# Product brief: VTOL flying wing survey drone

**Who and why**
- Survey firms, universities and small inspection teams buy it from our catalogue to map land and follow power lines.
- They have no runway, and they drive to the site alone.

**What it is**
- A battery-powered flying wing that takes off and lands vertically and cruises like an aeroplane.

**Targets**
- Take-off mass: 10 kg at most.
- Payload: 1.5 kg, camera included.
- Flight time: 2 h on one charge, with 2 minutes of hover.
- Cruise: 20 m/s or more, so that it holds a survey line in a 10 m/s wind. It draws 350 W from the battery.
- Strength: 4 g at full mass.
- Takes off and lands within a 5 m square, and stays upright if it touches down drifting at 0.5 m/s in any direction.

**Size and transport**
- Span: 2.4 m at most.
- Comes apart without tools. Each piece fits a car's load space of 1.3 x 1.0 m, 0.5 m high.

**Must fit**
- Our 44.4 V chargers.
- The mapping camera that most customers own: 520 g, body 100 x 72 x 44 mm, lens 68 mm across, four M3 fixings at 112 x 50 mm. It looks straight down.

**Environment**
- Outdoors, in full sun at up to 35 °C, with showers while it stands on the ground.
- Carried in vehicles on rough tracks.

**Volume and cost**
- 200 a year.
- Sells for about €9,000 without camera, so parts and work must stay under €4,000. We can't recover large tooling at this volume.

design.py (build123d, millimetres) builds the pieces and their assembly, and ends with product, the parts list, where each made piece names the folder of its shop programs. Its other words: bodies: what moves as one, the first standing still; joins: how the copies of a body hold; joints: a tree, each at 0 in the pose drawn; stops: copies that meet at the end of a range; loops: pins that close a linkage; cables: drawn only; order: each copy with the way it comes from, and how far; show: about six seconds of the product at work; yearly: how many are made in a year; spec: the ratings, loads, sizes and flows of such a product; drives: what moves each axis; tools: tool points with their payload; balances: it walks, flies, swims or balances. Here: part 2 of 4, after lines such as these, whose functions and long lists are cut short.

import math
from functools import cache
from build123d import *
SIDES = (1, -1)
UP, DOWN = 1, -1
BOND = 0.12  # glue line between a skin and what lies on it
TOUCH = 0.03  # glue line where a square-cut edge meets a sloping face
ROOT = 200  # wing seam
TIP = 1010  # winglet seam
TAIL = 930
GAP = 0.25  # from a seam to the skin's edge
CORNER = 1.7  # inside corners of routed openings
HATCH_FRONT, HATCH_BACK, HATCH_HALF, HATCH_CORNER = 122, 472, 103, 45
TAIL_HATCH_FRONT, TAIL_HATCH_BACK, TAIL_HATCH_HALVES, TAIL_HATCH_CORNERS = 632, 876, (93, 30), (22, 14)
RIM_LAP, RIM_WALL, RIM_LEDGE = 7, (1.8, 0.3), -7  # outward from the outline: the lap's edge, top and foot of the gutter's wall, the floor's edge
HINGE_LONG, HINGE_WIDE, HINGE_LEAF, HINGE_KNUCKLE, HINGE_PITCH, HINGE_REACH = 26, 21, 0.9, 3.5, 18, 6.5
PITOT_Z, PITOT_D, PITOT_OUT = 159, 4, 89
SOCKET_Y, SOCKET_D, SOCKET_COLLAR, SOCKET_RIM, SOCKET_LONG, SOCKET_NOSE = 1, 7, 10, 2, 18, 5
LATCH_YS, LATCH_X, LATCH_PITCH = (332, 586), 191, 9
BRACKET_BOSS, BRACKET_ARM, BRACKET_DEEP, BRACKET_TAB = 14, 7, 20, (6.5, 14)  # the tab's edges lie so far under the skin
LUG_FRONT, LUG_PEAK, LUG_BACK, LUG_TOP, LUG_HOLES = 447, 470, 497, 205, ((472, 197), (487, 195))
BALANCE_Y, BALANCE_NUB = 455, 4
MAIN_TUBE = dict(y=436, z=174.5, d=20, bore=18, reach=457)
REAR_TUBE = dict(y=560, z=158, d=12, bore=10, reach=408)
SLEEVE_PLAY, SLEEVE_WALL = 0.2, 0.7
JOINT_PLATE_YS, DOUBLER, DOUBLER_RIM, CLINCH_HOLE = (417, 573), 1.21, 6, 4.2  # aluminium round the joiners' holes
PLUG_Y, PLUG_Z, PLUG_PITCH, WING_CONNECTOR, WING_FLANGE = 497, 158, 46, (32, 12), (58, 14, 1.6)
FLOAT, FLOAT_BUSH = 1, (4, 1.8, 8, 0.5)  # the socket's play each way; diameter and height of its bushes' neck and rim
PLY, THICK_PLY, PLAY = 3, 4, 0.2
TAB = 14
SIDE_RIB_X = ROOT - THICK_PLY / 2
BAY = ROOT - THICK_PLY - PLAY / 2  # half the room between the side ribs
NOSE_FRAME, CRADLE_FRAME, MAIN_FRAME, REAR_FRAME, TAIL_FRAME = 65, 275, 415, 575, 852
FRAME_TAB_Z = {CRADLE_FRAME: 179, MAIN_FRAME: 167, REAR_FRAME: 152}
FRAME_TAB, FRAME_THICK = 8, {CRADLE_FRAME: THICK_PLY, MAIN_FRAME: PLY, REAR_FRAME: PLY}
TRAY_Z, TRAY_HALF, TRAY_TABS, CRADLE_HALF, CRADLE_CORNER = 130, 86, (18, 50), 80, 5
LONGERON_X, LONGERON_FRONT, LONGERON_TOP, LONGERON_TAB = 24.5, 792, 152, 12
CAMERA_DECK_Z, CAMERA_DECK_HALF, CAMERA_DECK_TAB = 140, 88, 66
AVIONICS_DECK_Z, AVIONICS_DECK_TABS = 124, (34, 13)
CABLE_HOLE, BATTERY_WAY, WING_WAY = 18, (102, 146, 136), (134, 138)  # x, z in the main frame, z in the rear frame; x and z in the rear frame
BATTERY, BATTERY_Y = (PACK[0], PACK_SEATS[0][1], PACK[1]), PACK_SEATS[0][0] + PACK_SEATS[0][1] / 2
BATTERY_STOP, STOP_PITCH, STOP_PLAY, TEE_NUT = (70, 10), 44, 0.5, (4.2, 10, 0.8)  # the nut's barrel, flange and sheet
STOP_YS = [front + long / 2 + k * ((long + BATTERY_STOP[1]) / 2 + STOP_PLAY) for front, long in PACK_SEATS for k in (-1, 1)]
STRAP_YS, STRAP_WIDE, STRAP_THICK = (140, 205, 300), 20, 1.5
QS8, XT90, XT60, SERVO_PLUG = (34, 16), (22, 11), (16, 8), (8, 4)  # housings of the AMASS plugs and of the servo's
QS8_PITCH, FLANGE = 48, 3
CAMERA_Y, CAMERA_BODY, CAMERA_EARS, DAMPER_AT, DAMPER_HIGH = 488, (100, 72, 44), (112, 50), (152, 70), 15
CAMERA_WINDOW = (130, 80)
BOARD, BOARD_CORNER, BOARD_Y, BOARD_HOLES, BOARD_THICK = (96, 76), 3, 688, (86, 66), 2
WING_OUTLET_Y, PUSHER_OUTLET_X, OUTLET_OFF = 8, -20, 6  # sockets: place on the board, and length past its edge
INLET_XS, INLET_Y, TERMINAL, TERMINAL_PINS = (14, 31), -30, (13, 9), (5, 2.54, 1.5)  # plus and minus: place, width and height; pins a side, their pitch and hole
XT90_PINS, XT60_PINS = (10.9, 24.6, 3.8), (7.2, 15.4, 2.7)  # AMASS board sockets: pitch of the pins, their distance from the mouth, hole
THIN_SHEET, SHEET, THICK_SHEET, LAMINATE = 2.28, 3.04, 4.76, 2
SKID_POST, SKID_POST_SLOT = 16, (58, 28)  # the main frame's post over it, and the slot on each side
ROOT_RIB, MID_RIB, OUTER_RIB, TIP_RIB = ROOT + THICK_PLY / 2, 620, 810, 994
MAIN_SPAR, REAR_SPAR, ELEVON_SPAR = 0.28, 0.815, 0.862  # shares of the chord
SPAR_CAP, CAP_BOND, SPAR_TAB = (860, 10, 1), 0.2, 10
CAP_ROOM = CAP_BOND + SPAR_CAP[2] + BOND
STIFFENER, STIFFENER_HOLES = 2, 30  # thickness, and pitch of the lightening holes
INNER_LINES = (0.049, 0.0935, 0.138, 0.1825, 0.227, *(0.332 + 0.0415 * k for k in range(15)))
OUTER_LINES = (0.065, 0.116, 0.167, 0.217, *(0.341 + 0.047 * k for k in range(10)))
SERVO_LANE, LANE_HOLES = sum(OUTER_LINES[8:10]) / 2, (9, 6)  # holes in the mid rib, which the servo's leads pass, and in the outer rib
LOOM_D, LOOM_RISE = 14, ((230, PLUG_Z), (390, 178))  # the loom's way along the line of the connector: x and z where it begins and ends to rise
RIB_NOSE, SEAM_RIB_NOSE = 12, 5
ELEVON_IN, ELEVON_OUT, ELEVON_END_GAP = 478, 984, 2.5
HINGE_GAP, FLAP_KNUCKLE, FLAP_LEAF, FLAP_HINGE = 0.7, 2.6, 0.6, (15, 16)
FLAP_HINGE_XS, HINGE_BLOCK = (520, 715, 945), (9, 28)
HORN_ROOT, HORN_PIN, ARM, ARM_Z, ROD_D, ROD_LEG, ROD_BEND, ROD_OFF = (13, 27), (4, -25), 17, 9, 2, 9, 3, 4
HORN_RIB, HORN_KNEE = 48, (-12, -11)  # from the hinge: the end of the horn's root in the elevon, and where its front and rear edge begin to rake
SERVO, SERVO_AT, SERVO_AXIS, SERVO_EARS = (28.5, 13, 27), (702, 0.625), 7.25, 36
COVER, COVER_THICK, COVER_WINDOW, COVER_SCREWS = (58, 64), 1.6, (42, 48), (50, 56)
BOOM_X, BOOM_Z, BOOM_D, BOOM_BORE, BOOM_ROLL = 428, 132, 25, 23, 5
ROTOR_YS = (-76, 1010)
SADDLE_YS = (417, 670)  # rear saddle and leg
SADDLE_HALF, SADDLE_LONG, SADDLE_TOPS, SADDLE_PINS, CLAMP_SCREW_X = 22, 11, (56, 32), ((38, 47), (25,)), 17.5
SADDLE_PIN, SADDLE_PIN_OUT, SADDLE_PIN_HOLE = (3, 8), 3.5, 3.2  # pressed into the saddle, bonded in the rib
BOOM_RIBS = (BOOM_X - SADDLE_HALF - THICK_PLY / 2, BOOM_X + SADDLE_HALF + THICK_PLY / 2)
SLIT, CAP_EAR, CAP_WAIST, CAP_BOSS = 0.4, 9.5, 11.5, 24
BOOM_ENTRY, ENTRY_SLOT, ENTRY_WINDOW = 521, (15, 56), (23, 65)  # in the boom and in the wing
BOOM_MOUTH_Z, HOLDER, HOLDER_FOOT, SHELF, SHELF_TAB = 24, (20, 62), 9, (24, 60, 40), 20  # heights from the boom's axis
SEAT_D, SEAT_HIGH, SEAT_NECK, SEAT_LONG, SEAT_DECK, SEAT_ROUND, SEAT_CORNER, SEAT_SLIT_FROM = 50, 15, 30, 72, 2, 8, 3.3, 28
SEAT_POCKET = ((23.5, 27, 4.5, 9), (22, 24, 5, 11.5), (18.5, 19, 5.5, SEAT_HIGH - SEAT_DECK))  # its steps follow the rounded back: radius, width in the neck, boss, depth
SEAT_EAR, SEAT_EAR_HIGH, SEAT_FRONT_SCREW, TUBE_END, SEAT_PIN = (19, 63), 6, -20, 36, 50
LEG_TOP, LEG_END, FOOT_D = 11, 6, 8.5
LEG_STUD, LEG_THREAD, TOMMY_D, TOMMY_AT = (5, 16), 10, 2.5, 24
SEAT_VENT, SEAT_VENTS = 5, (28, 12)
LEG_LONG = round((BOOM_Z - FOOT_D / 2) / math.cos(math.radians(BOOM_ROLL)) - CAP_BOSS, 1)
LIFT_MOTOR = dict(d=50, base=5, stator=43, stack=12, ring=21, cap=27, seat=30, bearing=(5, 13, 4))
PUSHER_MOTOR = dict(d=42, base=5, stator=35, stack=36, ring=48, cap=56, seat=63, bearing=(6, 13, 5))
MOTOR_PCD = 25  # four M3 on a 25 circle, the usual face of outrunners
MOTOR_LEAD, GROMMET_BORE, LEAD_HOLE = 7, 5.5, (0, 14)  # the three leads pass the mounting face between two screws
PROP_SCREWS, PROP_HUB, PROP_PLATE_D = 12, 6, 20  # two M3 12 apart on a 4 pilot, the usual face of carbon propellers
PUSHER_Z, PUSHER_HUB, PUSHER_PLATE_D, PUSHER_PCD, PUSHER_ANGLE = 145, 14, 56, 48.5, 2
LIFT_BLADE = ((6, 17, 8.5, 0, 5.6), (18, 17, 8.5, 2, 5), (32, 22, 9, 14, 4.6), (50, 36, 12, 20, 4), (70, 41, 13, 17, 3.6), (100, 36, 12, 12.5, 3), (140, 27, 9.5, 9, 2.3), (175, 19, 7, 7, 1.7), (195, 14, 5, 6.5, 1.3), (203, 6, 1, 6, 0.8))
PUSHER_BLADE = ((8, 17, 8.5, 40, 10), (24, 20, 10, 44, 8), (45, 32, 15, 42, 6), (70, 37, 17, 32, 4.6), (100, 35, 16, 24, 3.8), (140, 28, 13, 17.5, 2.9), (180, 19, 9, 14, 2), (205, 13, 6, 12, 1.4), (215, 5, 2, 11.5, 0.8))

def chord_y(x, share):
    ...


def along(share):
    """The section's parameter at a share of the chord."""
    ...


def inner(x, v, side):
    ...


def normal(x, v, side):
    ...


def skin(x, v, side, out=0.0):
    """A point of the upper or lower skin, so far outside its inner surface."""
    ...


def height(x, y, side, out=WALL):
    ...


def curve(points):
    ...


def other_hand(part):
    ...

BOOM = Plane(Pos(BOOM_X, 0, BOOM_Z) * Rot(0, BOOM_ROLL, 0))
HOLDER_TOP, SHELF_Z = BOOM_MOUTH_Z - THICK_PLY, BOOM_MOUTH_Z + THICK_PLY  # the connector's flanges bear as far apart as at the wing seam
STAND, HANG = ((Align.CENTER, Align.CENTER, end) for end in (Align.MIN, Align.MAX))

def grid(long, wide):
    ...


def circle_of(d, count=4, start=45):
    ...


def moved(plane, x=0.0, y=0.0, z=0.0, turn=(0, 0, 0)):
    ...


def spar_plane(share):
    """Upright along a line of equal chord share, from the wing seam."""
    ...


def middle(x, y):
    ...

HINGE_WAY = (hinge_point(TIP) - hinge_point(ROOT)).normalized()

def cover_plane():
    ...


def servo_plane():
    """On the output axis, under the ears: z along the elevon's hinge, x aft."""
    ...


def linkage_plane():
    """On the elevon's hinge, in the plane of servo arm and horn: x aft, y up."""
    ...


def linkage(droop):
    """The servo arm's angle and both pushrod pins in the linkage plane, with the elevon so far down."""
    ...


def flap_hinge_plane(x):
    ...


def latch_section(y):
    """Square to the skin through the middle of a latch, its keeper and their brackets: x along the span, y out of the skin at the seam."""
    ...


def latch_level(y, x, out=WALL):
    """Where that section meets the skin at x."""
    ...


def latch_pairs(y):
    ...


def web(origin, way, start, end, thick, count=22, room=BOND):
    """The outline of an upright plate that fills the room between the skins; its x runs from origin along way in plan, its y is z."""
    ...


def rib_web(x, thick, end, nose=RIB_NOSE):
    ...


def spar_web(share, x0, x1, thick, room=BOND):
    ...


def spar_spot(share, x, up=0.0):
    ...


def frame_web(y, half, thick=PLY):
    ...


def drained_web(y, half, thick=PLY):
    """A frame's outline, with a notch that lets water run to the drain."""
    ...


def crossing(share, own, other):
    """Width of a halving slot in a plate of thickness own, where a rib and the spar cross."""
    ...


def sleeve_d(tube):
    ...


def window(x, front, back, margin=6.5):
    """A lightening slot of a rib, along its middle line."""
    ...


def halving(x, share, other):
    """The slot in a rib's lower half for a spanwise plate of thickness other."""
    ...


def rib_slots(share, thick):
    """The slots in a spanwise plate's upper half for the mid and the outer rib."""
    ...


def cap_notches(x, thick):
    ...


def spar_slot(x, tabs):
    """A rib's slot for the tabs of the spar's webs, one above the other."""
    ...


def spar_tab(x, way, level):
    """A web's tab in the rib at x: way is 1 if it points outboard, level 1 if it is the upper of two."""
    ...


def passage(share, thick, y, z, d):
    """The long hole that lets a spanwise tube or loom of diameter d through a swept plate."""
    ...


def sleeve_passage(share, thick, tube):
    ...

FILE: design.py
def sleeve_holes(*tubes):
    with BuildSketch() as holes:
        for tube in tubes:
            with Locations((tube["y"], tube["z"])):
                Circle(sleeve_d(tube) / 2 + PLAY / 2)
    return holes.sketch


def joint_holes():
    """What the two ribs at the wing seam share: sleeves, the recess for the connector's flange, the brackets' tabs, and lightening."""
    with BuildSketch() as holes:
        add(sleeve_holes(MAIN_TUBE, REAR_TUBE))
        with Locations((PLUG_Y, PLUG_Z)):
            RectangleRounded(*(size + 2 * (FLOAT + PLAY) for size in WING_FLANGE[:2]), 3)
        for cut in map(latch_section, LATCH_YS):
            tab = cut.from_local_coords((0, -sum(BRACKET_TAB) / 2))
            with Locations((tab.Y, tab.Z)):
                Rectangle(THICK_SHEET + PLAY, BRACKET_TAB[1] - BRACKET_TAB[0] + PLAY, rotation=-math.degrees(math.asin(cut.y_dir.Y)))
        add([window(ROOT, 254, 256, 6.5), window(ROOT, 300, 305, 7.5), window(ROOT, 600, 625, 4.5), belly_window()])
    return holes.sketch


def belly_window():
    """Under the main sleeve, in the seam ribs and the joint plates."""
    with BuildSketch() as slot:
        with Locations((MAIN_TUBE["y"] + 7, 152)):
            SlotOverall(36, 12)
    return slot.sketch


def bracket(y, which):
    """Carries a latch (0) or a keeper (1) on its edge, through the skin."""
    seat, toward = latch_pairs(y)[which], (1, -1)[which]
    on_seat = lambda run, deep: tuple(latch_section(y).to_local_coords(seat.from_local_coords((toward * run, 0, -deep))))[:2]
    under = lambda x: latch_level(y, x, -BOND + TOUCH)
    near, far = (on_seat(k * BRACKET_BOSS / 2, 0) for k in (1, -1))
    butt, tip, heel = ROOT - toward * (THICK_PLY + TOUCH), ROOT - toward * PLAY, far[0] - toward * 5
    top, bottom = BRACKET_TAB
    corners = (far, near, under(near[0]), under(butt), (butt, -top), (tip, -top), (tip, -bottom), (butt, -bottom), (butt, -BRACKET_DEEP), (butt - toward * 2, -BRACKET_DEEP),
               on_seat(BRACKET_BOSS / 2, BRACKET_ARM), on_seat(-BRACKET_BOSS / 2, BRACKET_ARM), (heel, under(heel)[1] - 3), under(heel), under(far[0]))
    with BuildPart() as plate:
        with BuildSketch():
            Polygon(*corners[::-toward], align=None)
        extrude(amount=THICK_SHEET / 2, both=True)
        with Locations(*bracket_holes(y, which)):
            Hole(1.25, BRACKET_ARM + 0.5)  # M2.5
    return plate.part


def bracket_holes(y, which):
    return [Plane(latch_section(y).location.inverse() * moved(latch_pairs(y)[which], k * LATCH_PITCH / 2).location) for k in (-1, 1)]


def make_front_latch_bracket():
    return bracket(LATCH_YS[0], 0)


def make_rear_latch_bracket():
    return bracket(LATCH_YS[1], 0)


def make_front_keeper_bracket():
    return bracket(LATCH_YS[0], 1)


def make_rear_keeper_bracket():
    return bracket(LATCH_YS[1], 1)


def make_joint_plate():
    """Lies behind each rib at the wing seam: it rings both sleeves and carries the connector."""
    with BuildPart() as plate:
        with BuildSketch():
            add(web((ROOT, 0), (0, 1), *JOINT_PLATE_YS, 2 * (THICK_PLY + DOUBLER), 8))
            add([sleeve_holes(MAIN_TUBE, REAR_TUBE), belly_window()], mode=Mode.SUBTRACT)
            with Locations((459, 172), (537, 155)):
                Circle(8, mode=Mode.SUBTRACT)
            with Locations((PLUG_Y, PLUG_Z)):
                RectangleRounded(*(size + 2 * (FLOAT + PLAY) for size in WING_CONNECTOR), 1, mode=Mode.SUBTRACT)
                with GridLocations(PLUG_PITCH, 0, 2, 1):
                    Circle(CLINCH_HOLE / 2, mode=Mode.SUBTRACT)
        extrude(amount=DOUBLER / 2, both=True)
    return plate.part


DOUBLER_XS = [x + (THICK_PLY + DOUBLER) / 2 for x in BOOM_RIBS]


def doubler(tube, x):
    """Rings a sleeve's end on the outboard face of a boom rib."""
    size = sleeve_d(tube) + 2 * DOUBLER_RIM
    with BuildPart() as plate:
        with BuildSketch():
            with Locations((tube["y"], tube["z"] + DOUBLER_RIM / 2)):
                RectangleRounded(size, size + DOUBLER_RIM, DOUBLER_RIM)
            add(web((x, 0), (0, 1), tube["y"] - size, tube["y"] + size, DOUBLER, 4), mode=Mode.INTERSECT)
            add(sleeve_holes(tube), mode=Mode.SUBTRACT)
        extrude(amount=DOUBLER / 2, both=True)
    return plate.part


def make_rear_doubler():
    return doubler(REAR_TUBE, DOUBLER_XS[0])


def make_main_doubler():
    return doubler(MAIN_TUBE, DOUBLER_XS[1])


def make_side_rib():
    x = SIDE_RIB_X
    foot = height(x, LUG_BACK, UP) - 4
    with BuildPart() as rib:
        with BuildSketch():
            add(rib_web(x, THICK_PLY, chord_y(x, 0.95), SEAM_RIB_NOSE))
            with BuildLine():  # tie-down lug
                FilletPolyline((LUG_FRONT, height(x, LUG_FRONT, UP, -BOND) - 0.5), (LUG_PEAK, LUG_TOP), (LUG_BACK, LUG_TOP - 4), (LUG_BACK, foot), radius=4)
                Polyline((LUG_BACK, foot), (LUG_PEAK, foot), (LUG_FRONT, height(x, LUG_FRONT, UP, -BOND) - 0.5))
            make_face()
            with Locations((BALANCE_Y, height(x, BALANCE_Y, DOWN))):
                Circle(BALANCE_NUB)
            with Locations(*LUG_HOLES):
                Circle(2, mode=Mode.SUBTRACT)
            add([joint_holes(), window(x, 361, 386, 8.5)], mode=Mode.SUBTRACT)
            for y, z in FRAME_TAB_Z.items():
                with Locations((y, z)):
                    Rectangle(FRAME_THICK[y] + PLAY, FRAME_TAB + PLAY, mode=Mode.SUBTRACT)
        extrude(amount=THICK_PLY / 2, both=True)
    return rib.part


def make_root_rib():
    with BuildPart() as rib:
        with BuildSketch():
            add(rib_web(ROOT_RIB, THICK_PLY, chord_y(ROOT_RIB, 0.95), SEAM_RIB_NOSE))
            add([joint_holes(), spar_slot(ROOT_RIB, 1), window(ROOT_RIB, 391, 396, 9)], mode=Mode.SUBTRACT)
        extrude(amount=THICK_PLY / 2, both=True)
    return rib.part


SHELF_PLANE = moved(BOOM, 0, BOOM_ENTRY, SHELF_Z)
ROLL_SLOPE = math.tan(math.radians(BOOM_ROLL))


def boom_rib_plan(x, *tubes):
    tab = SHELF_PLANE.offset(PLY / 2).origin
    with BuildSketch() as plan:
        add(rib_web(x, THICK_PLY, chord_y(x, 0.93)))
        add([sleeve_holes(*tubes), spar_slot(x, 2), cap_notches(x, THICK_PLY), window(x, 588, 635, 7)], mode=Mode.SUBTRACT)
        with Locations((BOOM_ENTRY, tab.Z + (tab.X - x) * ROLL_SLOPE)):
            Rectangle(SHELF_TAB + PLAY, PLY + THICK_PLY * ROLL_SLOPE + PLAY, mode=Mode.SUBTRACT)
        with Locations(*[(y, BOOM_Z + z) for y, zs in zip(SADDLE_YS, SADDLE_PINS) for z in zs]):
            Circle(SADDLE_PIN_HOLE / 2, mode=Mode.SUBTRACT)
    return plan.sketch


def make_inner_boom_rib():
    with BuildPart() as rib:
        with BuildSketch():
            add(boom_rib_plan(BOOM_RIBS[0], MAIN_TUBE, REAR_TUBE))
            add(window(BOOM_RIBS[0], 374, 392, 7), mode=Mode.SUBTRACT)
            with Locations((PLUG_Y, LOOM_RISE[1][1])):
                Circle(LOOM_D / 2, mode=Mode.SUBTRACT)
        extrude(amount=THICK_PLY / 2, both=True)
    return rib.part


def make_outer_boom_rib():
    with BuildPart() as rib:
        with BuildSketch():
            add(boom_rib_plan(BOOM_RIBS[1], MAIN_TUBE))
            with Locations((506, 178), (530, 176), (556, 171)):
                Circle(9, mode=Mode.SUBTRACT)
        extrude(amount=THICK_PLY / 2, both=True)
    return rib.part


def make_socket_shelf():
    """Lies square to the boom's plug between the boom ribs, with a tab into each."""
    narrow, long, short = SHELF
    wide = 2 * SADDLE_HALF * math.hypot(1, ROLL_SLOPE) - PLY * ROLL_SLOPE - PLAY
    with BuildPart() as shelf:
        with BuildSketch():
            RectangleRounded(narrow, long, 5)
            with Locations((-(SHELF_Z + PLY / 2) * ROLL_SLOPE, 0)):
                Rectangle(wide, short)
                Rectangle(wide + 2 * (THICK_PLY - PLAY), SHELF_TAB)
            RectangleRounded(*(size + 2 * (FLOAT + PLAY) for size in WING_CONNECTOR), 1, rotation=90, mode=Mode.SUBTRACT)
            with GridLocations(0, PLUG_PITCH, 1, 2):
                Circle(TEE_NUT[0] / 2 + 0.05, mode=Mode.SUBTRACT)
        extrude(amount=PLY)
    return shelf.part


def depth(x, y):
    return height(x, y, UP, 0) - height(x, y, DOWN, 0)


def panel_rib(x, hole):
    lines = sorted((MAIN_SPAR, *OUTER_LINES))
    lanes = [chord_y(x, (a + b) / 2) for a, b in zip(lines, lines[1:-3])]
    with BuildPart() as rib:
        with BuildSketch():
            add(rib_web(x, PLY, chord_y(x, REAR_SPAR) - crossing(REAR_SPAR, PLY, PLY) / 2))
            add([halving(x, MAIN_SPAR, PLY), cap_notches(x, PLY), *(halving(x, share, STIFFENER) for share in OUTER_LINES)], mode=Mode.SUBTRACT)
            with Locations(*[(y, middle(x, y)) for y in lanes]):
                Circle(hole / 2, mode=Mode.SUBTRACT)
        extrude(amount=PLY / 2, both=True)
    return rib.part


def make_mid_rib():
    return panel_rib(MID_RIB, LANE_HOLES[0])


def make_outer_rib():
    return panel_rib(OUTER_RIB, LANE_HOLES[1])


def make_tip_rib():
    with BuildPart() as rib:
        with BuildSketch():
            add(rib_web(TIP_RIB, PLY, chord_y(TIP_RIB, 0.9)))
            add(window(TIP_RIB, chord_y(TIP_RIB, 0.15), chord_y(TIP_RIB, 0.5), 4.5), mode=Mode.SUBTRACT)
        extrude(amount=PLY / 2, both=True)
    return rib.part


def make_inner_spar_web():
    """The main joiner's sleeve is bonded through it."""
    with BuildPart() as spar:
        with BuildSketch():
            add([spar_web(MAIN_SPAR, ROOT + THICK_PLY, BOOM_RIBS[0] - THICK_PLY / 2, PLY, CAP_ROOM), spar_tab(ROOT_RIB, -1, 0), spar_tab(BOOM_RIBS[0], 1, 1)])
            add(sleeve_passage(MAIN_SPAR, PLY, MAIN_TUBE), mode=Mode.SUBTRACT)
            with Locations(*[spar_spot(MAIN_SPAR, x) for x in (232, 270, 308)]):
                Circle(13, mode=Mode.SUBTRACT)
        extrude(amount=PLY / 2, both=True)
    return spar.part


def make_boom_spar_web():
    inboard, outboard = BOOM_RIBS
    with BuildPart() as spar:
        with BuildSketch():
            add([spar_web(MAIN_SPAR, inboard + THICK_PLY / 2, outboard - THICK_PLY / 2, PLY, CAP_ROOM), spar_tab(inboard, -1, -1), spar_tab(outboard, 1, -1)])
        extrude(amount=PLY / 2, both=True)
    return spar.part


def make_main_spar():
    with BuildPart() as spar:
        with BuildSketch():
            add([spar_web(MAIN_SPAR, BOOM_RIBS[1] + THICK_PLY / 2, TIP_RIB - PLY / 2, PLY, CAP_ROOM), spar_tab(BOOM_RIBS[1], -1, 1)])
            add(rib_slots(MAIN_SPAR, PLY), mode=Mode.SUBTRACT)
            for x in (495, 540, 585, 655, 695, 735, 775, 845, 885, 925, 965):
                with Locations(spar_spot(MAIN_SPAR, x)):
                    SlotOverall(28, round(depth(x, chord_y(x, MAIN_SPAR)) / 2) - 2, mode=Mode.SUBTRACT)
        extrude(amount=PLY / 2, both=True)
    return spar.part


def make_spar_cap():
    with BuildPart() as cap:
        Box(*SPAR_CAP, align=HANG)
    return cap.part


@cache
def cap_plane(side):
    """Under the upper or over the lower skin, at the middle of the main spar."""
    x, v = (ROOT_RIB + TIP_RIB) / 2, along(MAIN_SPAR)
    return Plane(skin(x, v, side, -CAP_BOND), x_dir=inner(TIP, v, side) - inner(ROOT, v, side), z_dir=normal(x, v, side))


def loom_z(x):
    (x0, z0), (x1, z1) = LOOM_RISE
    return z0 + (z1 - z0) * min(max((x - x0) / (x1 - x0), 0), 1)


def stiffener(share, start, end, cuts):
    """A foam web with its cuts, and with lightening holes between them where it is deep enough."""
    boxes = [face.bounding_box() for cut in cuts for face in cut.faces()]
    with BuildPart() as web_:
        with BuildSketch():
            add(spar_web(share, start, end, STIFFENER))
            for cut in cuts:
                add(cut, mode=Mode.SUBTRACT)
            for x in range(round(start) + 20, round(end) - 15, STIFFENER_HOLES):
                (run, z), radius = spar_spot(share, x), round(depth(x, chord_y(x, share)) / 4)
                if radius >= 5 and not any(box.min.X - radius - 5 < run < box.max.X + radius + 5 for box in boxes):
                    with Locations((run, z)):
                        Circle(radius, mode=Mode.SUBTRACT)
        extrude(amount=STIFFENER / 2, both=True)
    return web_.part


def make_inner_stiffener(k):
    """Where a bracket, the plug or a sleeve lies in its way at the root."""
    share, end = INNER_LINES[k], BOOM_RIBS[0] - THICK_PLY / 2
    plane, clear = spar_plane(share), ROOT + 30
    reaches = lambda y: ROOT + (y - plane.origin.Y) * plane.x_dir.X / plane.x_dir.Y
    crosses = lambda y, half, x0, x1: reaches(y - half) < x1 and reaches(y + half) > x0
    in_the_way = (*((y, THICK_SHEET + 2) for y in LATCH_YS), (PLUG_Y, PLUG_PITCH / 2 + 5))
    start = clear if any(crosses(y, half, ROOT + THICK_PLY, clear) for y, half in in_the_way) else ROOT + THICK_PLY + 2
    ways = [*((tube["y"], tube["z"], sleeve_d(tube) + 2 * PLAY) for tube in (MAIN_TUBE, REAR_TUBE)), (PLUG_Y, loom_z(reaches(PLUG_Y)), LOOM_D)]
    for y, _, d in ways:
        if crosses(y, d / 2 + STIFFENER / 2, start, start + 3) and reaches(y) < start + 15:
            start = reaches(y + d / 2 + STIFFENER / 2)
    return stiffener(share, start, end, [passage(share, STIFFENER, y, z, d) for y, z, d in ways if crosses(y, d / 2 + STIFFENER / 2, start + 1, end)])


def make_outer_stiffener(k):
    """Those ahead of the spar begin past the main sleeve's end; five arch over the servo or its frame."""
    share = OUTER_LINES[k]
    cover, cuts = spar_plane(share).to_local_coords(cover_plane().origin), [rib_slots(share, STIFFENER)]
    if abs(cover.Z) < COVER[1] / 2 + 4:
        with BuildSketch() as arch:
            with Locations((cover.X, cover.Y)):
                RectangleRounded(COVER[0] + 6, 2 * (SERVO[1] + 3 if abs(cover.Z) < SERVO_EARS / 2 + 2 else THIN_SHEET + 5), 2)
        cuts.append(arch.sketch)
    return stiffener(share, MAIN_TUBE["reach"] + 2 if share < MAIN_SPAR else BOOM_RIBS[1] + THICK_PLY / 2, TIP_RIB - PLY / 2, cuts)


def under_leaf(share, x, ahead):
    """In a spar's plane, the glue line under the leaf of the hinge at x, so far ahead of the spar's middle."""
    hinge, spar = flap_hinge_plane(x), spar_plane(share)
    a, b = (spar.to_local_coords(hinge.from_local_coords((u, FLAP_KNUCKLE / 2 - FLAP_LEAF - 2 * TOUCH))) for u in (0, 1))
    at = a + (b - a) * ((ahead - a.Z) / (b.Z - a.Z))
    return Location((at.X, at.Y), math.degrees(math.asin(HINGE_WAY.Z)))


def leaf_notches(share, spare):
    """The seats of the hinges' leaves in a spar's top edge; spare lets them slide in from behind."""
    with BuildSketch() as notches:
        with Locations(*[under_leaf(share, x, -PLY / 2) * Pos(spare / 2, 2) for x in FLAP_HINGE_XS]):
            Rectangle(FLAP_HINGE[1] + 1 + spare, 4)
    return notches.sketch


def make_rear_spar():
    with BuildPart() as spar:
        with BuildSketch():
            add(spar_web(REAR_SPAR, BOOM_RIBS[1] + THICK_PLY / 2, TIP_RIB - PLY / 2, PLY))
            add(leaf_notches(REAR_SPAR, 4.5), mode=Mode.SUBTRACT)
        extrude(amount=PLY / 2, both=True)
    return spar.part


def make_hinge_block():
    """Against the rear spar's front face; a hinge's leaf is bonded between it and the skin."""
    with BuildPart() as block:
        with BuildSketch():
            Rectangle(*HINGE_BLOCK)
        extrude(amount=THICK_PLY / 2, both=True)
    return block.part


def hinge_block_plane(x):
    hinge, spar = flap_hinge_plane(x), spar_plane(REAR_SPAR)
    corner = spar.from_local_coords((*tuple(under_leaf(REAR_SPAR, x, PLY / 2).position)[:2], PLY / 2))
    along_spar = spar.x_dir + Vector(0, 0, HINGE_WAY.Z)
    return moved(Plane(corner, x_dir=along_spar.cross(hinge.y_dir), z_dir=hinge.y_dir), HINGE_BLOCK[0] / 2, 0, -(THICK_PLY + BOND) / 2)


ELEVON_RIBS = (ELEVON_IN + ELEVON_END_GAP + PLY / 2 + 0.5, ELEVON_OUT - ELEVON_END_GAP - PLY / 2 - 0.5)


def make_elevon_spar():
    with BuildPart() as spar:
        with BuildSketch():
            add(spar_web(ELEVON_SPAR, ELEVON_RIBS[0] - PLY / 2, ELEVON_RIBS[1] + PLY / 2, PLY))
            add(leaf_notches(ELEVON_SPAR, 0), mode=Mode.SUBTRACT)
        extrude(amount=PLY / 2, both=True)
    return spar.part


def elevon_rib(x):
    with BuildPart() as rib:
        extrude(web((x, 0), (0, 1), chord_y(x, ELEVON_SPAR) + crossing(ELEVON_SPAR, PLY, PLY) / 2, chord_y(x, 0.945), PLY, 4), amount=PLY / 2, both=True)
    return rib.part


def make_inner_elevon_rib():
    return elevon_rib(ELEVON_RIBS[0])


def make_outer_elevon_rib():
    return elevon_rib(ELEVON_RIBS[1])


def make_horn():
    """Its root is a rib of the elevon: it butts on the spar and is shut in between the skins, bonded to all three in epoxy."""
    link = linkage_plane()
    on_skin_ = lambda u, side: (u, height(*list(link.from_local_coords((u, 0)))[:2], side, -BOND - TOUCH) - link.origin.Z)
    front, back = HORN_ROOT
    knee = list(zip(HORN_ROOT, HORN_KNEE))
    butt = spar_plane(ELEVON_SPAR).to_local_coords(link.origin).Z + PLY / 2 + 2 * TOUCH
    top, bottom = ([on_skin_(u, side) for u in (butt, back, HORN_RIB)] for side in (UP, DOWN))
    with BuildPart() as horn:
        with BuildSketch():
            with Locations(HORN_PIN):
                Circle(4)
            Polygon(*knee, bottom[1], align=None)
            make_hull()
            Polygon(*knee, *bottom[1:], *top[::-1], bottom[0], on_skin_(front, DOWN), align=None)
            with Locations(HORN_PIN):
                Circle(ROD_D / 2 + 0.05, mode=Mode.SUBTRACT)
        extrude(amount=LAMINATE / 2, both=True)
    return horn.part


def deck_slots(x, z):
    with BuildSketch() as slots:
        with Locations(*[(side * x, z + PLY / 2) for side in SIDES]):
            Rectangle(TAB + PLAY, PLY + PLAY)
    return slots.sketch


def wide_frame(y):
    """From side rib to side rib, with a tab into each."""
    with BuildSketch() as frame:
        add(drained_web(y, BAY, FRAME_THICK[y]))
        with Locations(*[(side * (BAY + 1), FRAME_TAB_Z[y]) for side in SIDES]):
            Rectangle(2 * (THICK_PLY - 1.2), FRAME_TAB)
    return frame.sketch


RIM_ROOM = 2 * (HATCH_HALF + RIM_LAP + 2)


def make_nose_frame():
    with BuildPart() as frame:
        with BuildSketch():
            add(drained_web(NOSE_FRAME, 76))
            add(deck_slots(TRAY_TABS[0], TRAY_Z), mode=Mode.SUBTRACT)
            with Locations((0, PITOT_Z)):
                Circle(PITOT_D / 2 + 0.1, mode=Mode.SUBTRACT)
            with Locations(*[(side * 36, 168) for side in SIDES]):
                RectangleRounded(56, 50, 22, mode=Mode.SUBTRACT)
        extrude(amount=PLY / 2, both=True)
    return frame.part

def make_cradle_frame():
    with BuildPart() as frame:
        with BuildSketch():
            add(wide_frame(CRADLE_FRAME))
            with Locations((0, TRAY_Z + 100 - PLAY / 2)):
                RectangleRounded(2 * CRADLE_HALF, 200, CRADLE_CORNER, mode=Mode.SUBTRACT)
            with Locations((0, 240)):
                RectangleRounded(RIM_ROOM, 80, 6, mode=Mode.SUBTRACT)
            with Locations((-BATTERY_WAY[0], BATTERY_WAY[1])):
                Circle(3, mode=Mode.SUBTRACT)  # for the airspeed sensor's lead
            with Locations(*[(side * 155, 178) for side in SIDES]):
                SlotOverall(58, 34, mode=Mode.SUBTRACT)
            with Locations(*[(side * 103, 174) for side in SIDES]):
                Circle(14, mode=Mode.SUBTRACT)
            with Locations((0, 109)):
                SlotOverall(104, 20, mode=Mode.SUBTRACT)
        extrude(amount=THICK_PLY / 2, both=True)
    return frame.part


def make_main_frame():
    with BuildPart() as frame:
        with BuildSketch():
            add(wide_frame(MAIN_FRAME))
            add([deck_slots(TRAY_TABS[1], TRAY_Z), deck_slots(CAMERA_DECK_TAB, CAMERA_DECK_Z)], mode=Mode.SUBTRACT)
            with Locations((0, 223)):
                RectangleRounded(RIM_ROOM, 80, 6, mode=Mode.SUBTRACT)
            with Locations((-BATTERY_WAY[0], BATTERY_WAY[1])):
                Circle(CABLE_HOLE / 2, mode=Mode.SUBTRACT)
            with Locations(BATTERY_WAY[:2]):
                Rectangle(QS8[1] + 0.4, QS8[0] + 0.4, mode=Mode.SUBTRACT)
                with Locations((0, -QS8_PITCH / 2), (0, QS8_PITCH / 2)):
                    Circle(1.7, mode=Mode.SUBTRACT)
            with Locations((0, 162)):
                SlotOverall(164, 24, mode=Mode.SUBTRACT)
            with Locations((0, 109)), GridLocations(SKID_POST + SKID_POST_SLOT[0], 0, 2, 1):
                SlotOverall(*SKID_POST_SLOT, mode=Mode.SUBTRACT)
            with Locations((0, 136)):
                SlotOverall(70, 12, mode=Mode.SUBTRACT)
            with Locations(*[(side * 153, 167) for side in SIDES]):
                SlotOverall(64, 38, mode=Mode.SUBTRACT)
        extrude(amount=PLY / 2, both=True)
    return frame.part


def make_rear_frame():
    with BuildPart() as frame:
        with BuildSketch():
            add(wide_frame(REAR_FRAME))
            add([deck_slots(AVIONICS_DECK_TABS[0], AVIONICS_DECK_Z), deck_slots(CAMERA_DECK_TAB, CAMERA_DECK_Z)], mode=Mode.SUBTRACT)
            with Locations(*[(side * way[0], way[-1]) for side in SIDES for way in (BATTERY_WAY, WING_WAY)]):
                Circle(CABLE_HOLE / 2, mode=Mode.SUBTRACT)
            with Locations((0, 178)):
                SlotOverall(156, 56, mode=Mode.SUBTRACT)
            with Locations((0, 138.5)):
                SlotOverall(100, 11, mode=Mode.SUBTRACT)
            with Locations((0, 111)):
                SlotOverall(110, 15, mode=Mode.SUBTRACT)
            with Locations(*[(side * 104, 170) for side in SIDES]):
                Circle(17, mode=Mode.SUBTRACT)
            with Locations(*[(side * x, z) for side in SIDES for x, z in ((138, 163), (164, 152))]):
                Circle(9, mode=Mode.SUBTRACT)
        extrude(amount=PLY / 2, both=True)
    return frame.part


def make_tail_frame():
    with BuildPart() as frame:
        with BuildSketch():
            add(drained_web(TAIL_FRAME, 53))
            add(deck_slots(AVIONICS_DECK_TABS[1], AVIONICS_DECK_Z), mode=Mode.SUBTRACT)
            with Locations((0, 178)):
                Rectangle(120, 60, mode=Mode.SUBTRACT)
            with Locations((0, 152)):
                RectangleRounded(2 * LONGERON_X + PLY + 2 * PLAY, 34.2, 0.5, mode=Mode.SUBTRACT)
        extrude(amount=PLY / 2, both=True)
    return frame.part


def deck(halves, tabs):
    """A deck between two frames: halves are (half width, y) from front to back, tabs the x of a pair at each end."""
    front, back = halves[0][1], halves[-1][1]
    edge = [(x, min(max(y, front + PLY / 2 + PLAY / 2), back - PLY / 2 - PLAY / 2)) for x, y in halves]
    with BuildSketch() as outline:
        Polygon(*edge, *[(-x, y) for x, y in edge[::-1]], align=None)
        with Locations(*[(side * x, y) for side in SIDES for x, y in zip(tabs, (front + 1, back - 1))]):
            Rectangle(TAB, PLY + 2)
    return outline.sketch


def make_battery_tray():
    with BuildPart() as tray:
        with BuildSketch():
            add(deck(((32, NOSE_FRAME), (66, 100), (TRAY_HALF, 130), (TRAY_HALF, 325), (64, MAIN_FRAME)), TRAY_TABS))
            with Locations(*[(side * (BATTERY[0] / 2 + 1), y) for side in SIDES for y in STRAP_YS]):
                RectangleRounded(4, STRAP_WIDE + 4, CORNER, mode=Mode.SUBTRACT)
            with Locations(*[(side * TRAY_HALF, CRADLE_FRAME) for side in SIDES]):
                SlotOverall(2 * (TRAY_HALF - CRADLE_HALF + CRADLE_CORNER + 2), THICK_PLY + 2 * PLAY, mode=Mode.SUBTRACT)
            with Locations(*[(0, y) for y in STOP_YS]), GridLocations(STOP_PITCH, 0, 2, 1):
                Circle(TEE_NUT[0] / 2 + 0.05, mode=Mode.SUBTRACT)
            for y, long in ((148, 68), (227, 74), (307, 46)):
                with Locations((0, y)), GridLocations(STOP_PITCH, 0, 3, 1):
                    RectangleRounded(30, long, 10, mode=Mode.SUBTRACT)
            with Locations((0, 375)):
                RectangleRounded(100, 56, 14, mode=Mode.SUBTRACT)
        extrude(amount=PLY)
    return tray.part


def make_battery_stop():
    with BuildPart() as stop:
        with BuildSketch():
            RectangleRounded(*BATTERY_STOP, 3)
            with GridLocations(STOP_PITCH, 0, 2, 1):
                Circle(1.7, mode=Mode.SUBTRACT)
        extrude(amount=THICK_PLY)
    return stop.part


def make_camera_deck():
    with BuildPart() as plate:
        with BuildSketch():
            add(deck(((CAMERA_DECK_HALF, MAIN_FRAME), (CAMERA_DECK_HALF, REAR_FRAME)), (CAMERA_DECK_TAB,) * 2))
            with Locations((0, CAMERA_Y)):
                RectangleRounded(*CAMERA_WINDOW, 8, mode=Mode.SUBTRACT)
                with Locations(*grid(*DAMPER_AT)):
                    Circle(1.7, mode=Mode.SUBTRACT)
            for y, wide in ((MAIN_FRAME + 17, 16), (REAR_FRAME - 24, 30)):
                with Locations((0, y)):
                    SlotOverall(124, wide, mode=Mode.SUBTRACT)
        extrude(amount=PLY)
    return plate.part


def make_avionics_deck():
    with BuildPart() as plate:
        with BuildSketch():
            add(deck(((52, REAR_FRAME), (52, 730), (42, 790), (26, TAIL_FRAME)), AVIONICS_DECK_TABS))
            with Locations((0, BOARD_Y)):
                RectangleRounded(70, 68, 10, mode=Mode.SUBTRACT)
                with Locations(*grid(*BOARD_HOLES)):
                    Circle(1.7, mode=Mode.SUBTRACT)
            with Locations((0, 615)):
                RectangleRounded(76, 58, 10, mode=Mode.SUBTRACT)
            with Locations((-14, 757)):
                RectangleRounded(30, 50, 10, mode=Mode.SUBTRACT)
        extrude(amount=PLY)
    return plate.part


def make_upper_deck():
    with BuildPart() as plate:
        with BuildSketch():
            RectangleRounded(BOARD[0] + 2, BOARD[1] + 4, 5)
            with Locations(*grid(*BOARD_HOLES)):
                Circle(1.7, mode=Mode.SUBTRACT)
        extrude(amount=LAMINATE)
    return plate.part


def make_camera_plate():
    with BuildPart() as plate:
        with BuildSketch():
            RectangleRounded(DAMPER_AT[0] + 12, CAMERA_BODY[1] + 18, 6)
            RectangleRounded(CAMERA_BODY[0] + 3, CAMERA_BODY[1] + 3, 5, mode=Mode.SUBTRACT)
            with Locations(*[(side * (DAMPER_AT[0] / 2 + 6), 0) for side in SIDES]):
                RectangleRounded(40, DAMPER_AT[1] - 16, 10, mode=Mode.SUBTRACT)
            with Locations(*grid(*DAMPER_AT)):
                Circle(1.7, mode=Mode.SUBTRACT)
            with Locations(*grid(*CAMERA_EARS)):
                Circle(1.5, mode=Mode.SUBTRACT)  # M3
        extrude(amount=SHEET)
    return plate.part


FIREWALL_Y = TAIL - THICK_SHEET / 2


def make_firewall():
    with BuildPart() as wall:
        with BuildSketch():
            add(frame_web(FIREWALL_Y, 29, THICK_SHEET - 4 * GAP))
            with Locations((0, PUSHER_Z)):
                Circle(19, mode=Mode.SUBTRACT)
                with Locations(*circle_of(PUSHER_PCD)):
                    Circle(1.5, mode=Mode.SUBTRACT)  # M3
                with GridLocations(2 * LONGERON_X + PLY, 0, 2, 1):
                    Rectangle(2 * PLY + PLAY, LONGERON_TAB + PLAY, mode=Mode.SUBTRACT)
        extrude(amount=THICK_SHEET / 2, both=True)
    return wall.part


def make_longeron():
    """Takes the pusher's thrust from the firewall on its shoulders and its torque on its tab; it hooks over the tail frame and lies on the avionics deck."""
    shoulder, deck_top, behind = FIREWALL_Y - THICK_SHEET / 2, AVIONICS_DECK_Z + PLY, TAIL_FRAME + (PLY + PLAY) / 2
    with BuildPart() as longeron:
        with BuildSketch(Plane.XY.offset(-PLY / 2)):
            add(web((LONGERON_X, 0), (0, 1), behind, shoulder, PLY, 8, 2 * TOUCH))
            with Locations((TAIL_HATCH_BACK + RIM_LAP + 4, LONGERON_TOP)):
                RectangleRounded(100, 100, 6, align=(Align.MAX, Align.MIN), mode=Mode.SUBTRACT)  # under the hatch's rim
            Polygon((LONGERON_FRONT, deck_top), (behind, deck_top), (behind, LONGERON_TOP), (TAIL_FRAME - 12, LONGERON_TOP), (LONGERON_FRONT, deck_top + 6), align=None)
            with Locations((TAIL_FRAME, deck_top)):
                Rectangle(PLY + PLAY, 16, mode=Mode.SUBTRACT)
            with Locations((shoulder, PUSHER_Z)):
                Rectangle(2 * (THICK_SHEET - PLAY), LONGERON_TAB)
        extrude(amount=PLY)
    return longeron.part


def make_pusher_plate():
    with BuildPart() as plate:
        with BuildSketch():
            Circle(PUSHER_PLATE_D / 2)
            Circle(6, mode=Mode.SUBTRACT)
            with Locations(*circle_of(PUSHER_PCD), *circle_of(MOTOR_PCD)):
                Circle(1.7, mode=Mode.SUBTRACT)
            with PolarLocations(LEAD_HOLE[1], 4):
                Circle(MOTOR_LEAD / 2, mode=Mode.SUBTRACT)  # for the leads, whichever way the motor is turned
        extrude(amount=SHEET)
    return plate.part


def make_hinge_nut_plate():
    with BuildPart() as plate:
        with BuildSketch():
            RectangleRounded(HINGE_PITCH + 8, 8, 2)
            with GridLocations(HINGE_PITCH, 0, 2, 1):
                Circle(1.25, mode=Mode.SUBTRACT)  # M2.5
        extrude(amount=-THIN_SHEET)
    return plate.part


def make_servo_frame():
    with BuildPart() as frame:
        with BuildSketch():
            RectangleRounded(*COVER, 4)
            RectangleRounded(COVER_WINDOW[0] + 7, COVER_WINDOW[1] + 7, 10, mode=Mode.SUBTRACT)
            with Locations(*grid(*COVER_SCREWS)):
                Circle(1.25, mode=Mode.SUBTRACT)  # M2.5
        extrude(amount=-THIN_SHEET)
    return frame.part


SERVO_MIDDLE = SERVO_AXIS - SERVO[0] / 2
SERVO_HOLES = [SERVO_MIDDLE + k * SERVO_EARS / 2 for k in (-1, 1)]


@cache
def make_left_servo_cover():
    """z points out of the wing."""
    servo = Plane(cover_plane().location.inverse() * servo_plane().location)
    slot = servo.from_local_coords((0, -SERVO[1] / 2, ARM_Z))
    with BuildPart() as cover:
        with BuildSketch():
            RectangleRounded(*COVER, 4)
            with Locations(*grid(*COVER_SCREWS)):
                Circle(1.45, mode=Mode.SUBTRACT)
            with Locations((slot.X, slot.Y)):
                RectangleRounded(4, 34, 1.5, mode=Mode.SUBTRACT)
        extrude(amount=COVER_THICK)
        with BuildSketch(servo):
            with Locations(*[(x, -1.6) for x in SERVO_HOLES]):
                Rectangle(6.6, SERVO[1])
            with Locations(*[(x, 0) for x in SERVO_HOLES]):
                Circle(0.9, mode=Mode.SUBTRACT)
        extrude(amount=-8)
    return cover.part


def make_right_servo_cover():
    return other_hand(make_left_servo_cover())


def rod_long():
    _, arm, horn = linkage(0)
    return round((horn - arm).length)


def make_pushrod():
    """Its legs point down z, through the arm at x = 0 and through the horn."""
    end = ROD_OFF - ROD_LEG
    with BuildPart() as rod:
        with BuildLine():
            path = FilletPolyline((0, 0, end), (0, 0, ROD_OFF), (rod_long(), 0, ROD_OFF), (rod_long(), 0, end), radius=ROD_BEND)
        with BuildSketch(Plane.XY.offset(end)):
            Circle(ROD_D / 2)
        sweep(path=path)
    return rod.part


WING_OUTLET_AT = (BOARD[0] / 2 + OUTLET_OFF - XT90_PINS[1], WING_OUTLET_Y)
PUSHER_OUTLET_AT = (PUSHER_OUTLET_X, BOARD[1] / 2 + OUTLET_OFF - XT60_PINS[1])


def make_power_board():
    with BuildPart() as board:
        with BuildSketch():
            RectangleRounded(*BOARD, BOARD_CORNER)
            with Locations(*grid(*BOARD_HOLES)):
                Circle(1.6, mode=Mode.SUBTRACT)
            for place, (pitch, _, hole) in ((Pos(PUSHER_OUTLET_AT), XT60_PINS), *((Pos(side * WING_OUTLET_AT[0], WING_OUTLET_Y) * Rot(0, 0, 90), XT90_PINS) for side in SIDES)):
                with Locations(place), GridLocations(pitch, 0, 2, 1):
                    Circle(hole / 2, mode=Mode.SUBTRACT)
            count, pitch, hole = TERMINAL_PINS
            with Locations(*[(x, INLET_Y) for x in INLET_XS]), GridLocations(pitch, pitch, count, count):
                Circle(hole / 2, mode=Mode.SUBTRACT)
        extrude(amount=BOARD_THICK)
    return board.part


# ---------------------------------------------------------------- boom fittings


def turned(*profile):
    """A round piece about z from its (radius, z) outline."""
    with BuildPart() as piece:
        with BuildSketch(Plane.XZ):
            Polygon(*profile, align=None)
        revolve(axis=Axis.Z)
    return piece.part


ROLLED = Plane(Rot(0, BOOM_ROLL, 0))
SADDLE_THREAD, SEAT_THREAD, TAP_ROOM, SADDLE_WALL, SADDLE_WINDOW = 9, 8, 2.5, 4, 17
DOWEL, DOWEL_HOLE, INSERT = (3, 6), 2.98, 4  # the heat-set insert M3 is as long as it is wide


def saddle_profile(end):
    top = SADDLE_TOPS[end]
    with BuildSketch() as profile:
        with Locations((0, top / 2 - 5)):
            Rectangle(2 * SADDLE_HALF, top + 10)
        with Locations(Rot(0, 0, -BOOM_ROLL) * Pos(0, -10)):
            Rectangle(4 * SADDLE_HALF, 20, mode=Mode.SUBTRACT)
        Circle(BOOM_D / 2, mode=Mode.SUBTRACT)
        with Locations((0, SADDLE_WINDOW)):
            RectangleRounded(2 * (SADDLE_HALF - SADDLE_WALL), top - SADDLE_WINDOW - 3, 3.5, align=(Align.CENTER, Align.MIN), mode=Mode.SUBTRACT)
    return profile.sketch


def saddle(end):
    """The upper half of a boom clamp, on the boom's axis."""
    with BuildPart() as block:
        extrude(Plane.XZ * saddle_profile(end), amount=SADDLE_LONG / 2, both=True)
        for d, deep in ((4, SADDLE_THREAD), (3.3, SADDLE_THREAD + TAP_ROOM)):  # M4
            with BuildSketch(ROLLED):
                with Locations(*[(side * CLAMP_SCREW_X, 0) for side in SIDES]):
                    Circle(d / 2)
            extrude(amount=deep, mode=Mode.SUBTRACT)
        with Locations(*[Plane((side * SADDLE_HALF, 0, z), z_dir=(side, 0, 0)) for side in SIDES for z in SADDLE_PINS[end]]):
            Hole(DOWEL_HOLE / 2, SADDLE_WALL + 1)
        if end == 0:
            with BuildSketch(ROLLED):
                Circle(DOWEL_HOLE / 2)  # its pin sets the boom's roll and place
            extrude(amount=22, mode=Mode.SUBTRACT)
    return block.part


def make_front_saddle():
    return saddle(0)


def make_rear_saddle():
    return saddle(1)


def cap_profile():
    half = [(SADDLE_HALF, -SLIT), (SADDLE_HALF, -CAP_EAR), (CAP_WAIST, -CAP_EAR), (LEG_TOP / 2 + 1.5, -CAP_BOSS)]
    with BuildSketch() as profile:
        Polygon(*half, *[(-x, z) for x, z in half[::-1]], align=None)
        fillet([v for v in profile.vertices() if abs(v.X) == CAP_WAIST], SEAT_CORNER)
        Circle(BOOM_D / 2, mode=Mode.SUBTRACT)
    return profile.sketch


def make_saddle_cap():
    with BuildPart() as cap:
        extrude(Plane.XZ * cap_profile(), amount=SADDLE_LONG / 2, both=True)
        with Locations(*[(side * CLAMP_SCREW_X, 0, 0) for side in SIDES]):
            Hole(2.25)
        Hole(LEG_STUD[0] / 2)  # M5 for the leg
    return cap.part


LEG_SHANK, LEG_TIP = 30, 10


def make_leg():
    """Hangs from its end face at z = 0, on a steel stud."""
    r, end = LEG_TOP / 2, LEG_END / 2
    with BuildPart() as leg:
        add(turned((0, 0), (r - 0.3, 0), (r, -0.3), (r, -LEG_SHANK), (end, LEG_TIP - LEG_LONG), (end, -LEG_LONG), (0, -LEG_LONG)))
        Hole(LEG_STUD[0] / 2, LEG_THREAD)  # M5
        Hole(2.1, LEG_THREAD + TAP_ROOM)
        with Locations(Plane.XZ * Pos(0, -TOMMY_AT)):
            Hole(TOMMY_D / 2)  # for the pin that tightens it
    return leg.part


def seat_plan(ears):
    with BuildSketch() as plan:
        Circle(SEAT_D / 2)
        with Locations((0, SEAT_LONG / 2)):
            Rectangle(SEAT_NECK, SEAT_LONG)
        if ears:
            with Locations((0, SEAT_EAR[1])):
                SlotCenterToCenter(2 * SEAT_EAR[0], 9)
            fillet([v for v in plan.vertices() if abs(abs(v.X) - SEAT_NECK / 2) < 0.01 and abs(v.Y - SEAT_EAR[1]) < 5], SEAT_CORNER)
        fillet([v for v in plan.vertices() if 10 < v.Y < SEAT_D / 2], 10)
    return plan.sketch


def seat_pocket(radius, neck, boss):
    """A step of the room for the speed controller; it leaves a boss for the front screw."""
    with BuildSketch() as pocket:
        Circle(radius)
        Rectangle(neck, TUBE_END + SEAT_CORNER + 0.5, align=(Align.CENTER, Align.MIN))
        with Locations((0, SEAT_FRONT_SCREW)):
            Circle(boss, mode=Mode.SUBTRACT)
        offset(amount=-SEAT_CORNER, kind=Kind.INTERSECTION)
        offset(amount=SEAT_CORNER)
    return pocket.sketch


@cache
def seat_half():
    """Half a motor seat above its split face, with y toward the boom."""
    with BuildPart() as half:
        extrude(seat_plan(False), amount=SEAT_HIGH)
        rim = [e for e in half.edges().group_by(Axis.Z)[-1] if e.center().Y < SEAT_LONG - 1]
        fillet(rim, SEAT_ROUND)
        extrude(seat_plan(True), amount=SEAT_EAR_HIGH)
        for *step, deep in SEAT_POCKET:
            extrude(seat_pocket(*step), amount=deep, mode=Mode.SUBTRACT)
        with BuildSketch(Plane.XZ.offset(-TUBE_END)):
            Circle(BOOM_D / 2)
        extrude(amount=-SEAT_LONG, mode=Mode.SUBTRACT)
        with Locations((0, SEAT_SLIT_FROM, 0)):
            Box(2 * SEAT_D, SEAT_LONG, SLIT, align=(Align.CENTER, Align.MIN, Align.CENTER), mode=Mode.SUBTRACT)
    return half.part


SEAT_SCREWS = [(-SEAT_EAR[0], SEAT_EAR[1]), SEAT_EAR, (0, SEAT_FRONT_SCREW)]


def make_motor_seat():
    with BuildPart() as seat:
        add(seat_half())
        with BuildSketch():
            with Locations(*circle_of(MOTOR_PCD)):
                Circle(1.7)
            with Locations(LEAD_HOLE):
                Circle(MOTOR_LEAD / 2)
            with Locations((0, SEAT_PIN)):
                Circle(DOWEL_HOLE / 2)
            with Locations(*SEAT_SCREWS[:2]):
                Circle(1.5)  # M3
        extrude(amount=SEAT_HIGH, mode=Mode.SUBTRACT)
        with Locations(SEAT_SCREWS[2]):
            Cylinder(1.5, SEAT_THREAD, align=STAND, mode=Mode.SUBTRACT)  # M3
            Cylinder(1.25, SEAT_THREAD + TAP_ROOM, align=STAND, mode=Mode.SUBTRACT)
    return seat.part


def make_seat_cap():
    with BuildPart() as cap:
        add(seat_half())
        with Locations(*[(*at, SEAT_EAR_HIGH) for at in SEAT_SCREWS]):
            Hole(1.7)
        with Locations((*SEAT_SCREWS[2], SEAT_HIGH)):
            Hole(3, SEAT_HIGH - SEAT_EAR_HIGH)
        with Locations(*grid(*SEAT_VENTS)):
            Hole(SEAT_VENT / 2)  # vents and drains; the air comes along the boom
    return cap.part


def make_plug_holder():
    """Bonded into the boom's slot, on its axis."""
    top = Plane.XY.offset(HOLDER_TOP)
    with BuildPart() as holder:
        with BuildSketch(top):
            RectangleRounded(*HOLDER, 3)
        extrude(amount=HOLDER_FOOT - HOLDER_TOP)
        Cylinder(BOOM_D / 2 + BOND, 2 * HOLDER[1], rotation=(90, 0, 0), mode=Mode.SUBTRACT)
        with BuildSketch(top):
            SlotOverall(*(size - 2 * PLAY for size in ENTRY_SLOT[::-1]), rotation=90)
        extrude(amount=HOLDER_FOOT - HOLDER_TOP)
        with BuildSketch(top):
            Rectangle(*(size + 3 * PLAY for size in WING_CONNECTOR), rotation=90)
        extrude(amount=HOLDER_FOOT - HOLDER_TOP, mode=Mode.SUBTRACT)
        with Locations(top), GridLocations(0, PLUG_PITCH, 1, 2):
            Hole(INSERT / 2, INSERT + 1.6)
    return holder.part


def make_hub_plate():
    with BuildPart() as plate:
        with BuildSketch():
            Circle(PROP_PLATE_D / 2)
            with Locations((-PROP_SCREWS / 2, 0), (PROP_SCREWS / 2, 0)):
                Circle(1.6, mode=Mode.SUBTRACT)
        extrude(amount=THIN_SHEET)
    return plate.part


def make_pitot_socket():
    """z points forward from the collar's back."""
    bore, r, collar = PITOT_D / 2 + 0.05, SOCKET_D / 2, SOCKET_COLLAR / 2
    back = SOCKET_NOSE - SOCKET_LONG
    return turned((bore, back), (r - 0.3, back), (r, back + 0.3), (r, 0), (collar, 0), (collar, SOCKET_RIM), (r, SOCKET_NOSE), (bore, SOCKET_NOSE))


# ---------------------------------------------------------------- bought: tubes, drives, propellers


def pipe(d, bore, start, end):
    return turned((bore / 2, start), (d / 2, start), (d / 2, end), (bore / 2, end))


def make_boom():
    with BuildPart() as boom:
        with BuildSketch(Plane.XZ.offset(-ROTOR_YS[0] - TUBE_END)):
            Circle(BOOM_D / 2)
            Circle(BOOM_BORE / 2, mode=Mode.SUBTRACT)
        extrude(amount=ROTOR_YS[0] - ROTOR_YS[1] + 2 * TUBE_END)
        with BuildSketch():
            with Locations((0, ROTOR_YS[0] + SEAT_PIN), (0, SADDLE_YS[0]), (0, ROTOR_YS[1] - SEAT_PIN)):
                Circle(DOWEL[0] / 2 + 0.1)
            with Locations((0, BOOM_ENTRY)):
                SlotOverall(ENTRY_SLOT[1], ENTRY_SLOT[0], rotation=90)
        extrude(amount=BOOM_D, mode=Mode.SUBTRACT)
    return boom.part


def joiner(tube):
    return pipe(tube["d"], tube["bore"], -tube["reach"], tube["reach"])


def body_sleeve(tube):
    return pipe(sleeve_d(tube), tube["d"] + SLEEVE_PLAY, GAP - ROOT, ROOT - GAP)


def wing_sleeve(tube):
    """Its plugged end keeps the joiner in the middle."""
    r, bore, end = sleeve_d(tube) / 2, (tube["d"] + SLEEVE_PLAY) / 2, tube["reach"] + 0.2
    return turned((bore + 0.4, ROOT + GAP), (r, ROOT + GAP), (r, end + 1.5), (0, end + 1.5), (0, end), (bore, end), (bore, ROOT + GAP + 1))


def make_main_joiner():
    return joiner(MAIN_TUBE)


def make_rear_joiner():
    return joiner(REAR_TUBE)


def make_main_body_sleeve():
    return body_sleeve(MAIN_TUBE)


def make_rear_body_sleeve():
    return body_sleeve(REAR_TUBE)


def make_main_wing_sleeve():
    return wing_sleeve(MAIN_TUBE)


def make_rear_wing_sleeve():
    return wing_sleeve(REAR_TUBE)


def make_lead_grommet():
    """Its flange lies under z = 0."""
    bore, neck = GROMMET_BORE / 2, MOTOR_LEAD / 2 + 0.05
    return turned((bore, -1), (neck + 1, -1), (neck + 1, 0), (neck, 0), (neck, SHEET), (bore, SHEET))


def make_foot():
    with BuildPart() as foot:
        Sphere(FOOT_D / 2)
        Cylinder(FOOT_D / 2, 8, align=STAND)
        Cylinder(LEG_END / 2, 8, align=STAND, mode=Mode.SUBTRACT)
    return foot.part


def bearing_heights(motor):
    return 2, motor["cap"] - 3.5 - motor["bearing"][2]


def motor_base(motor):
    """The foot and the tube that carries stator and bearings. Inside"""
    r, seat, wide = motor["d"] / 2, motor["bearing"][1] / 2, motor["bearing"][2]
    low, high = bearing_heights(motor)
    with BuildPart() as base:
        add(turned((seat, 0), (r - 2, 0), (r, 2), (r, motor["base"]), (8.5, motor["base"]), (8.5, high + wide), (seat, high + wide), (seat, high), (seat - 1, high), (seat - 1, low + wide), (seat, low + wide)))
        with Locations(*circle_of(MOTOR_PCD)):
            Hole(1.5)
        with Locations(LEAD_HOLE):
            Hole(MOTOR_LEAD / 2)
    return base.part


def motor_stator(motor):
    """Twelve teeth with their coils."""
    r, start = motor["stator"] / 2, (motor["base"] + motor["ring"] + 0.5 - motor["stack"]) / 2
    with BuildPart() as stator:
        add(turned((8.5, start), (10, start), (10, start - 1.2), (r - 1.5, start - 1.2), (r - 1.5, start), (r, start), (r, start + motor["stack"]), (r - 1.5, start + motor["stack"]), (r - 1.5, start + motor["stack"] + 2), (10, start + motor["stack"] + 2), (10, start + motor["stack"]), (8.5, start + motor["stack"])))
        with BuildSketch():
            with PolarLocations(r, 12, 15):
                Rectangle(2 * (r - 11), 1.2)
        extrude(amount=motor["cap"], mode=Mode.SUBTRACT)
    return stator.part


def motor_ring(motor):
    """The steel ring with its fourteen magnets. Inside"""
    with BuildPart() as ring:
        with BuildSketch(Plane.XY.offset(motor["base"] + 0.5)):
            Circle(motor["d"] / 2 - 1.3)
            Circle(motor["stator"] / 2 + 0.3, mode=Mode.SUBTRACT)
            with PolarLocations(motor["stator"] / 2 + 1, 14):
                Rectangle(4, 1.5, mode=Mode.SUBTRACT)
        extrude(amount=motor["ring"] - motor["base"] - 0.5)
        add(pipe(motor["d"], motor["d"] - 2.8, motor["base"] + 0.5, motor["ring"]))
    return ring.part


def motor_bell(motor, *nose):
    """The cap and the shaft, which ends below in the clip."""
    r, shaft, top = motor["d"] / 2, motor["bearing"][0] / 2 - 0.02, motor["cap"]
    clip = bearing_heights(motor)[0] - 0.1
    return turned((0, 0.6), (shaft + 1.5, 0.6), (shaft + 1.5, clip), (shaft, clip), (shaft, top - 3.4), (shaft + 1.2, top - 3.4), (shaft + 1.2, top - 3), (r - 2, top - 3), (r - 2, motor["ring"]), (r, motor["ring"]), (r, top - 2), (r - 3, top - 0.5), (11, top), *nose)


def motor_bearing(motor):
    bore, outside, wide = motor["bearing"]
    return pipe(outside, bore, 0, wide)


def make_lift_motor_base():
    return motor_base(LIFT_MOTOR)


def make_lift_motor_stator():
    return motor_stator(LIFT_MOTOR)


def make_lift_motor_rotor_ring():
    return motor_ring(LIFT_MOTOR)


def make_lift_motor_bearing():
    return motor_bearing(LIFT_MOTOR)


def propeller_bell(motor, face):
    """With the propeller's pilot and its two screw holes, on a seat of radius face."""
    seat = motor["seat"]
    with BuildPart() as bell:
        add(motor_bell(motor, (face, seat), (2, seat), (2, seat + 4), (1.6, seat + 4.4), (0, seat + 4.4)))
        with Locations((-PROP_SCREWS / 2, 0, seat), (PROP_SCREWS / 2, 0, seat)):
            Hole(1.5, 5)
    return bell.part


def make_lift_motor_bell():
    return propeller_bell(LIFT_MOTOR, 10)


def make_pusher_motor_base():
    return motor_base(PUSHER_MOTOR)


def make_pusher_motor_stator():
    return motor_stator(PUSHER_MOTOR)


def make_pusher_motor_rotor_ring():
    return motor_ring(PUSHER_MOTOR)


def make_pusher_motor_bearing():
    return motor_bearing(PUSHER_MOTOR)


def make_pusher_motor_bell():
    """Its screw holes lie in line with the parking magnet, so the blades park level whichever way round they are fitted."""
    return propeller_bell(PUSHER_MOTOR, 11)


def blade(rows, hub, hand):
    """Along +x; it thrusts toward +z when it turns anticlockwise (hand 1) or clockwise (hand -1) about z."""
    sections = []
    for radius, chord, ahead, angle, thick in rows:
        shares = (0, 0.04, 0.15, 0.35, 0.6, 0.85, 1)
        flat = angle < 5
        upper, lower = ((0.1, 0.38, 0.5, 0.5, 0.5, 0.45, 0.2), (0.1, 0.38, 0.5, 0.5, 0.5, 0.45, 0.2)) if flat else ((0.04, 0.33, 0.6, 0.72, 0.6, 0.28, 0.07), (0.04, 0.17, 0.27, 0.28, 0.2, 0.11, 0.07))
        point = lambda share, up: Vector(0, ahead - chord * share, up * thick).rotate(Axis.X, angle)
        top, bottom = ([Vector(radius, hand * (p := point(s, side * h)).Y, hub / 2 + p.Z) for s, h in zip(shares, heights)] for side, heights in ((UP, upper), (DOWN, lower)))
        sections.append(Wire([curve(top), Edge.make_line(top[-1], bottom[-1]), curve(bottom[::-1]), Edge.make_line(bottom[0], top[0])]))
    return Solid.make_loft(sections)


def lift_propeller(hand):
    with BuildPart() as propeller:
        Cylinder(PROP_PLATE_D / 2 + 1, PROP_HUB, align=STAND)
        with PolarLocations(0, 2):
            add(blade(LIFT_BLADE, PROP_HUB, hand))
        with Locations((0, 0, -3), (0, 0, PROP_HUB)):
            Cylinder(PROP_PLATE_D / 2 + 3, 3, align=STAND, mode=Mode.SUBTRACT)
        Hole(2.03)
        with Locations((-PROP_SCREWS / 2, 0), (PROP_SCREWS / 2, 0)):
            Hole(1.55)
    return propeller.part


def make_anticlockwise_propeller():
    return lift_propeller(1)


def make_clockwise_propeller():
    return lift_propeller(-1)


def make_pusher_propeller():
    with BuildPart() as propeller:
        Cylinder(14, PUSHER_HUB, align=STAND)
        with PolarLocations(0, 2):
            add(blade(PUSHER_BLADE, PUSHER_HUB, 1))
        with Locations((0, 0, -4), (0, 0, PUSHER_HUB)):
            Cylinder(16, 4, align=STAND, mode=Mode.SUBTRACT)
        Hole(2.03)
        with Locations((-PROP_SCREWS / 2, 0), (PROP_SCREWS / 2, 0)):
            Hole(1.55)
    return propeller.part


SERVO_MOUTH = Plane((-10, 0, 5 - SERVO[2] - SERVO_PLUG[1] / 2), x_dir=(0, 1, 0), z_dir=(-1, 0, 0))
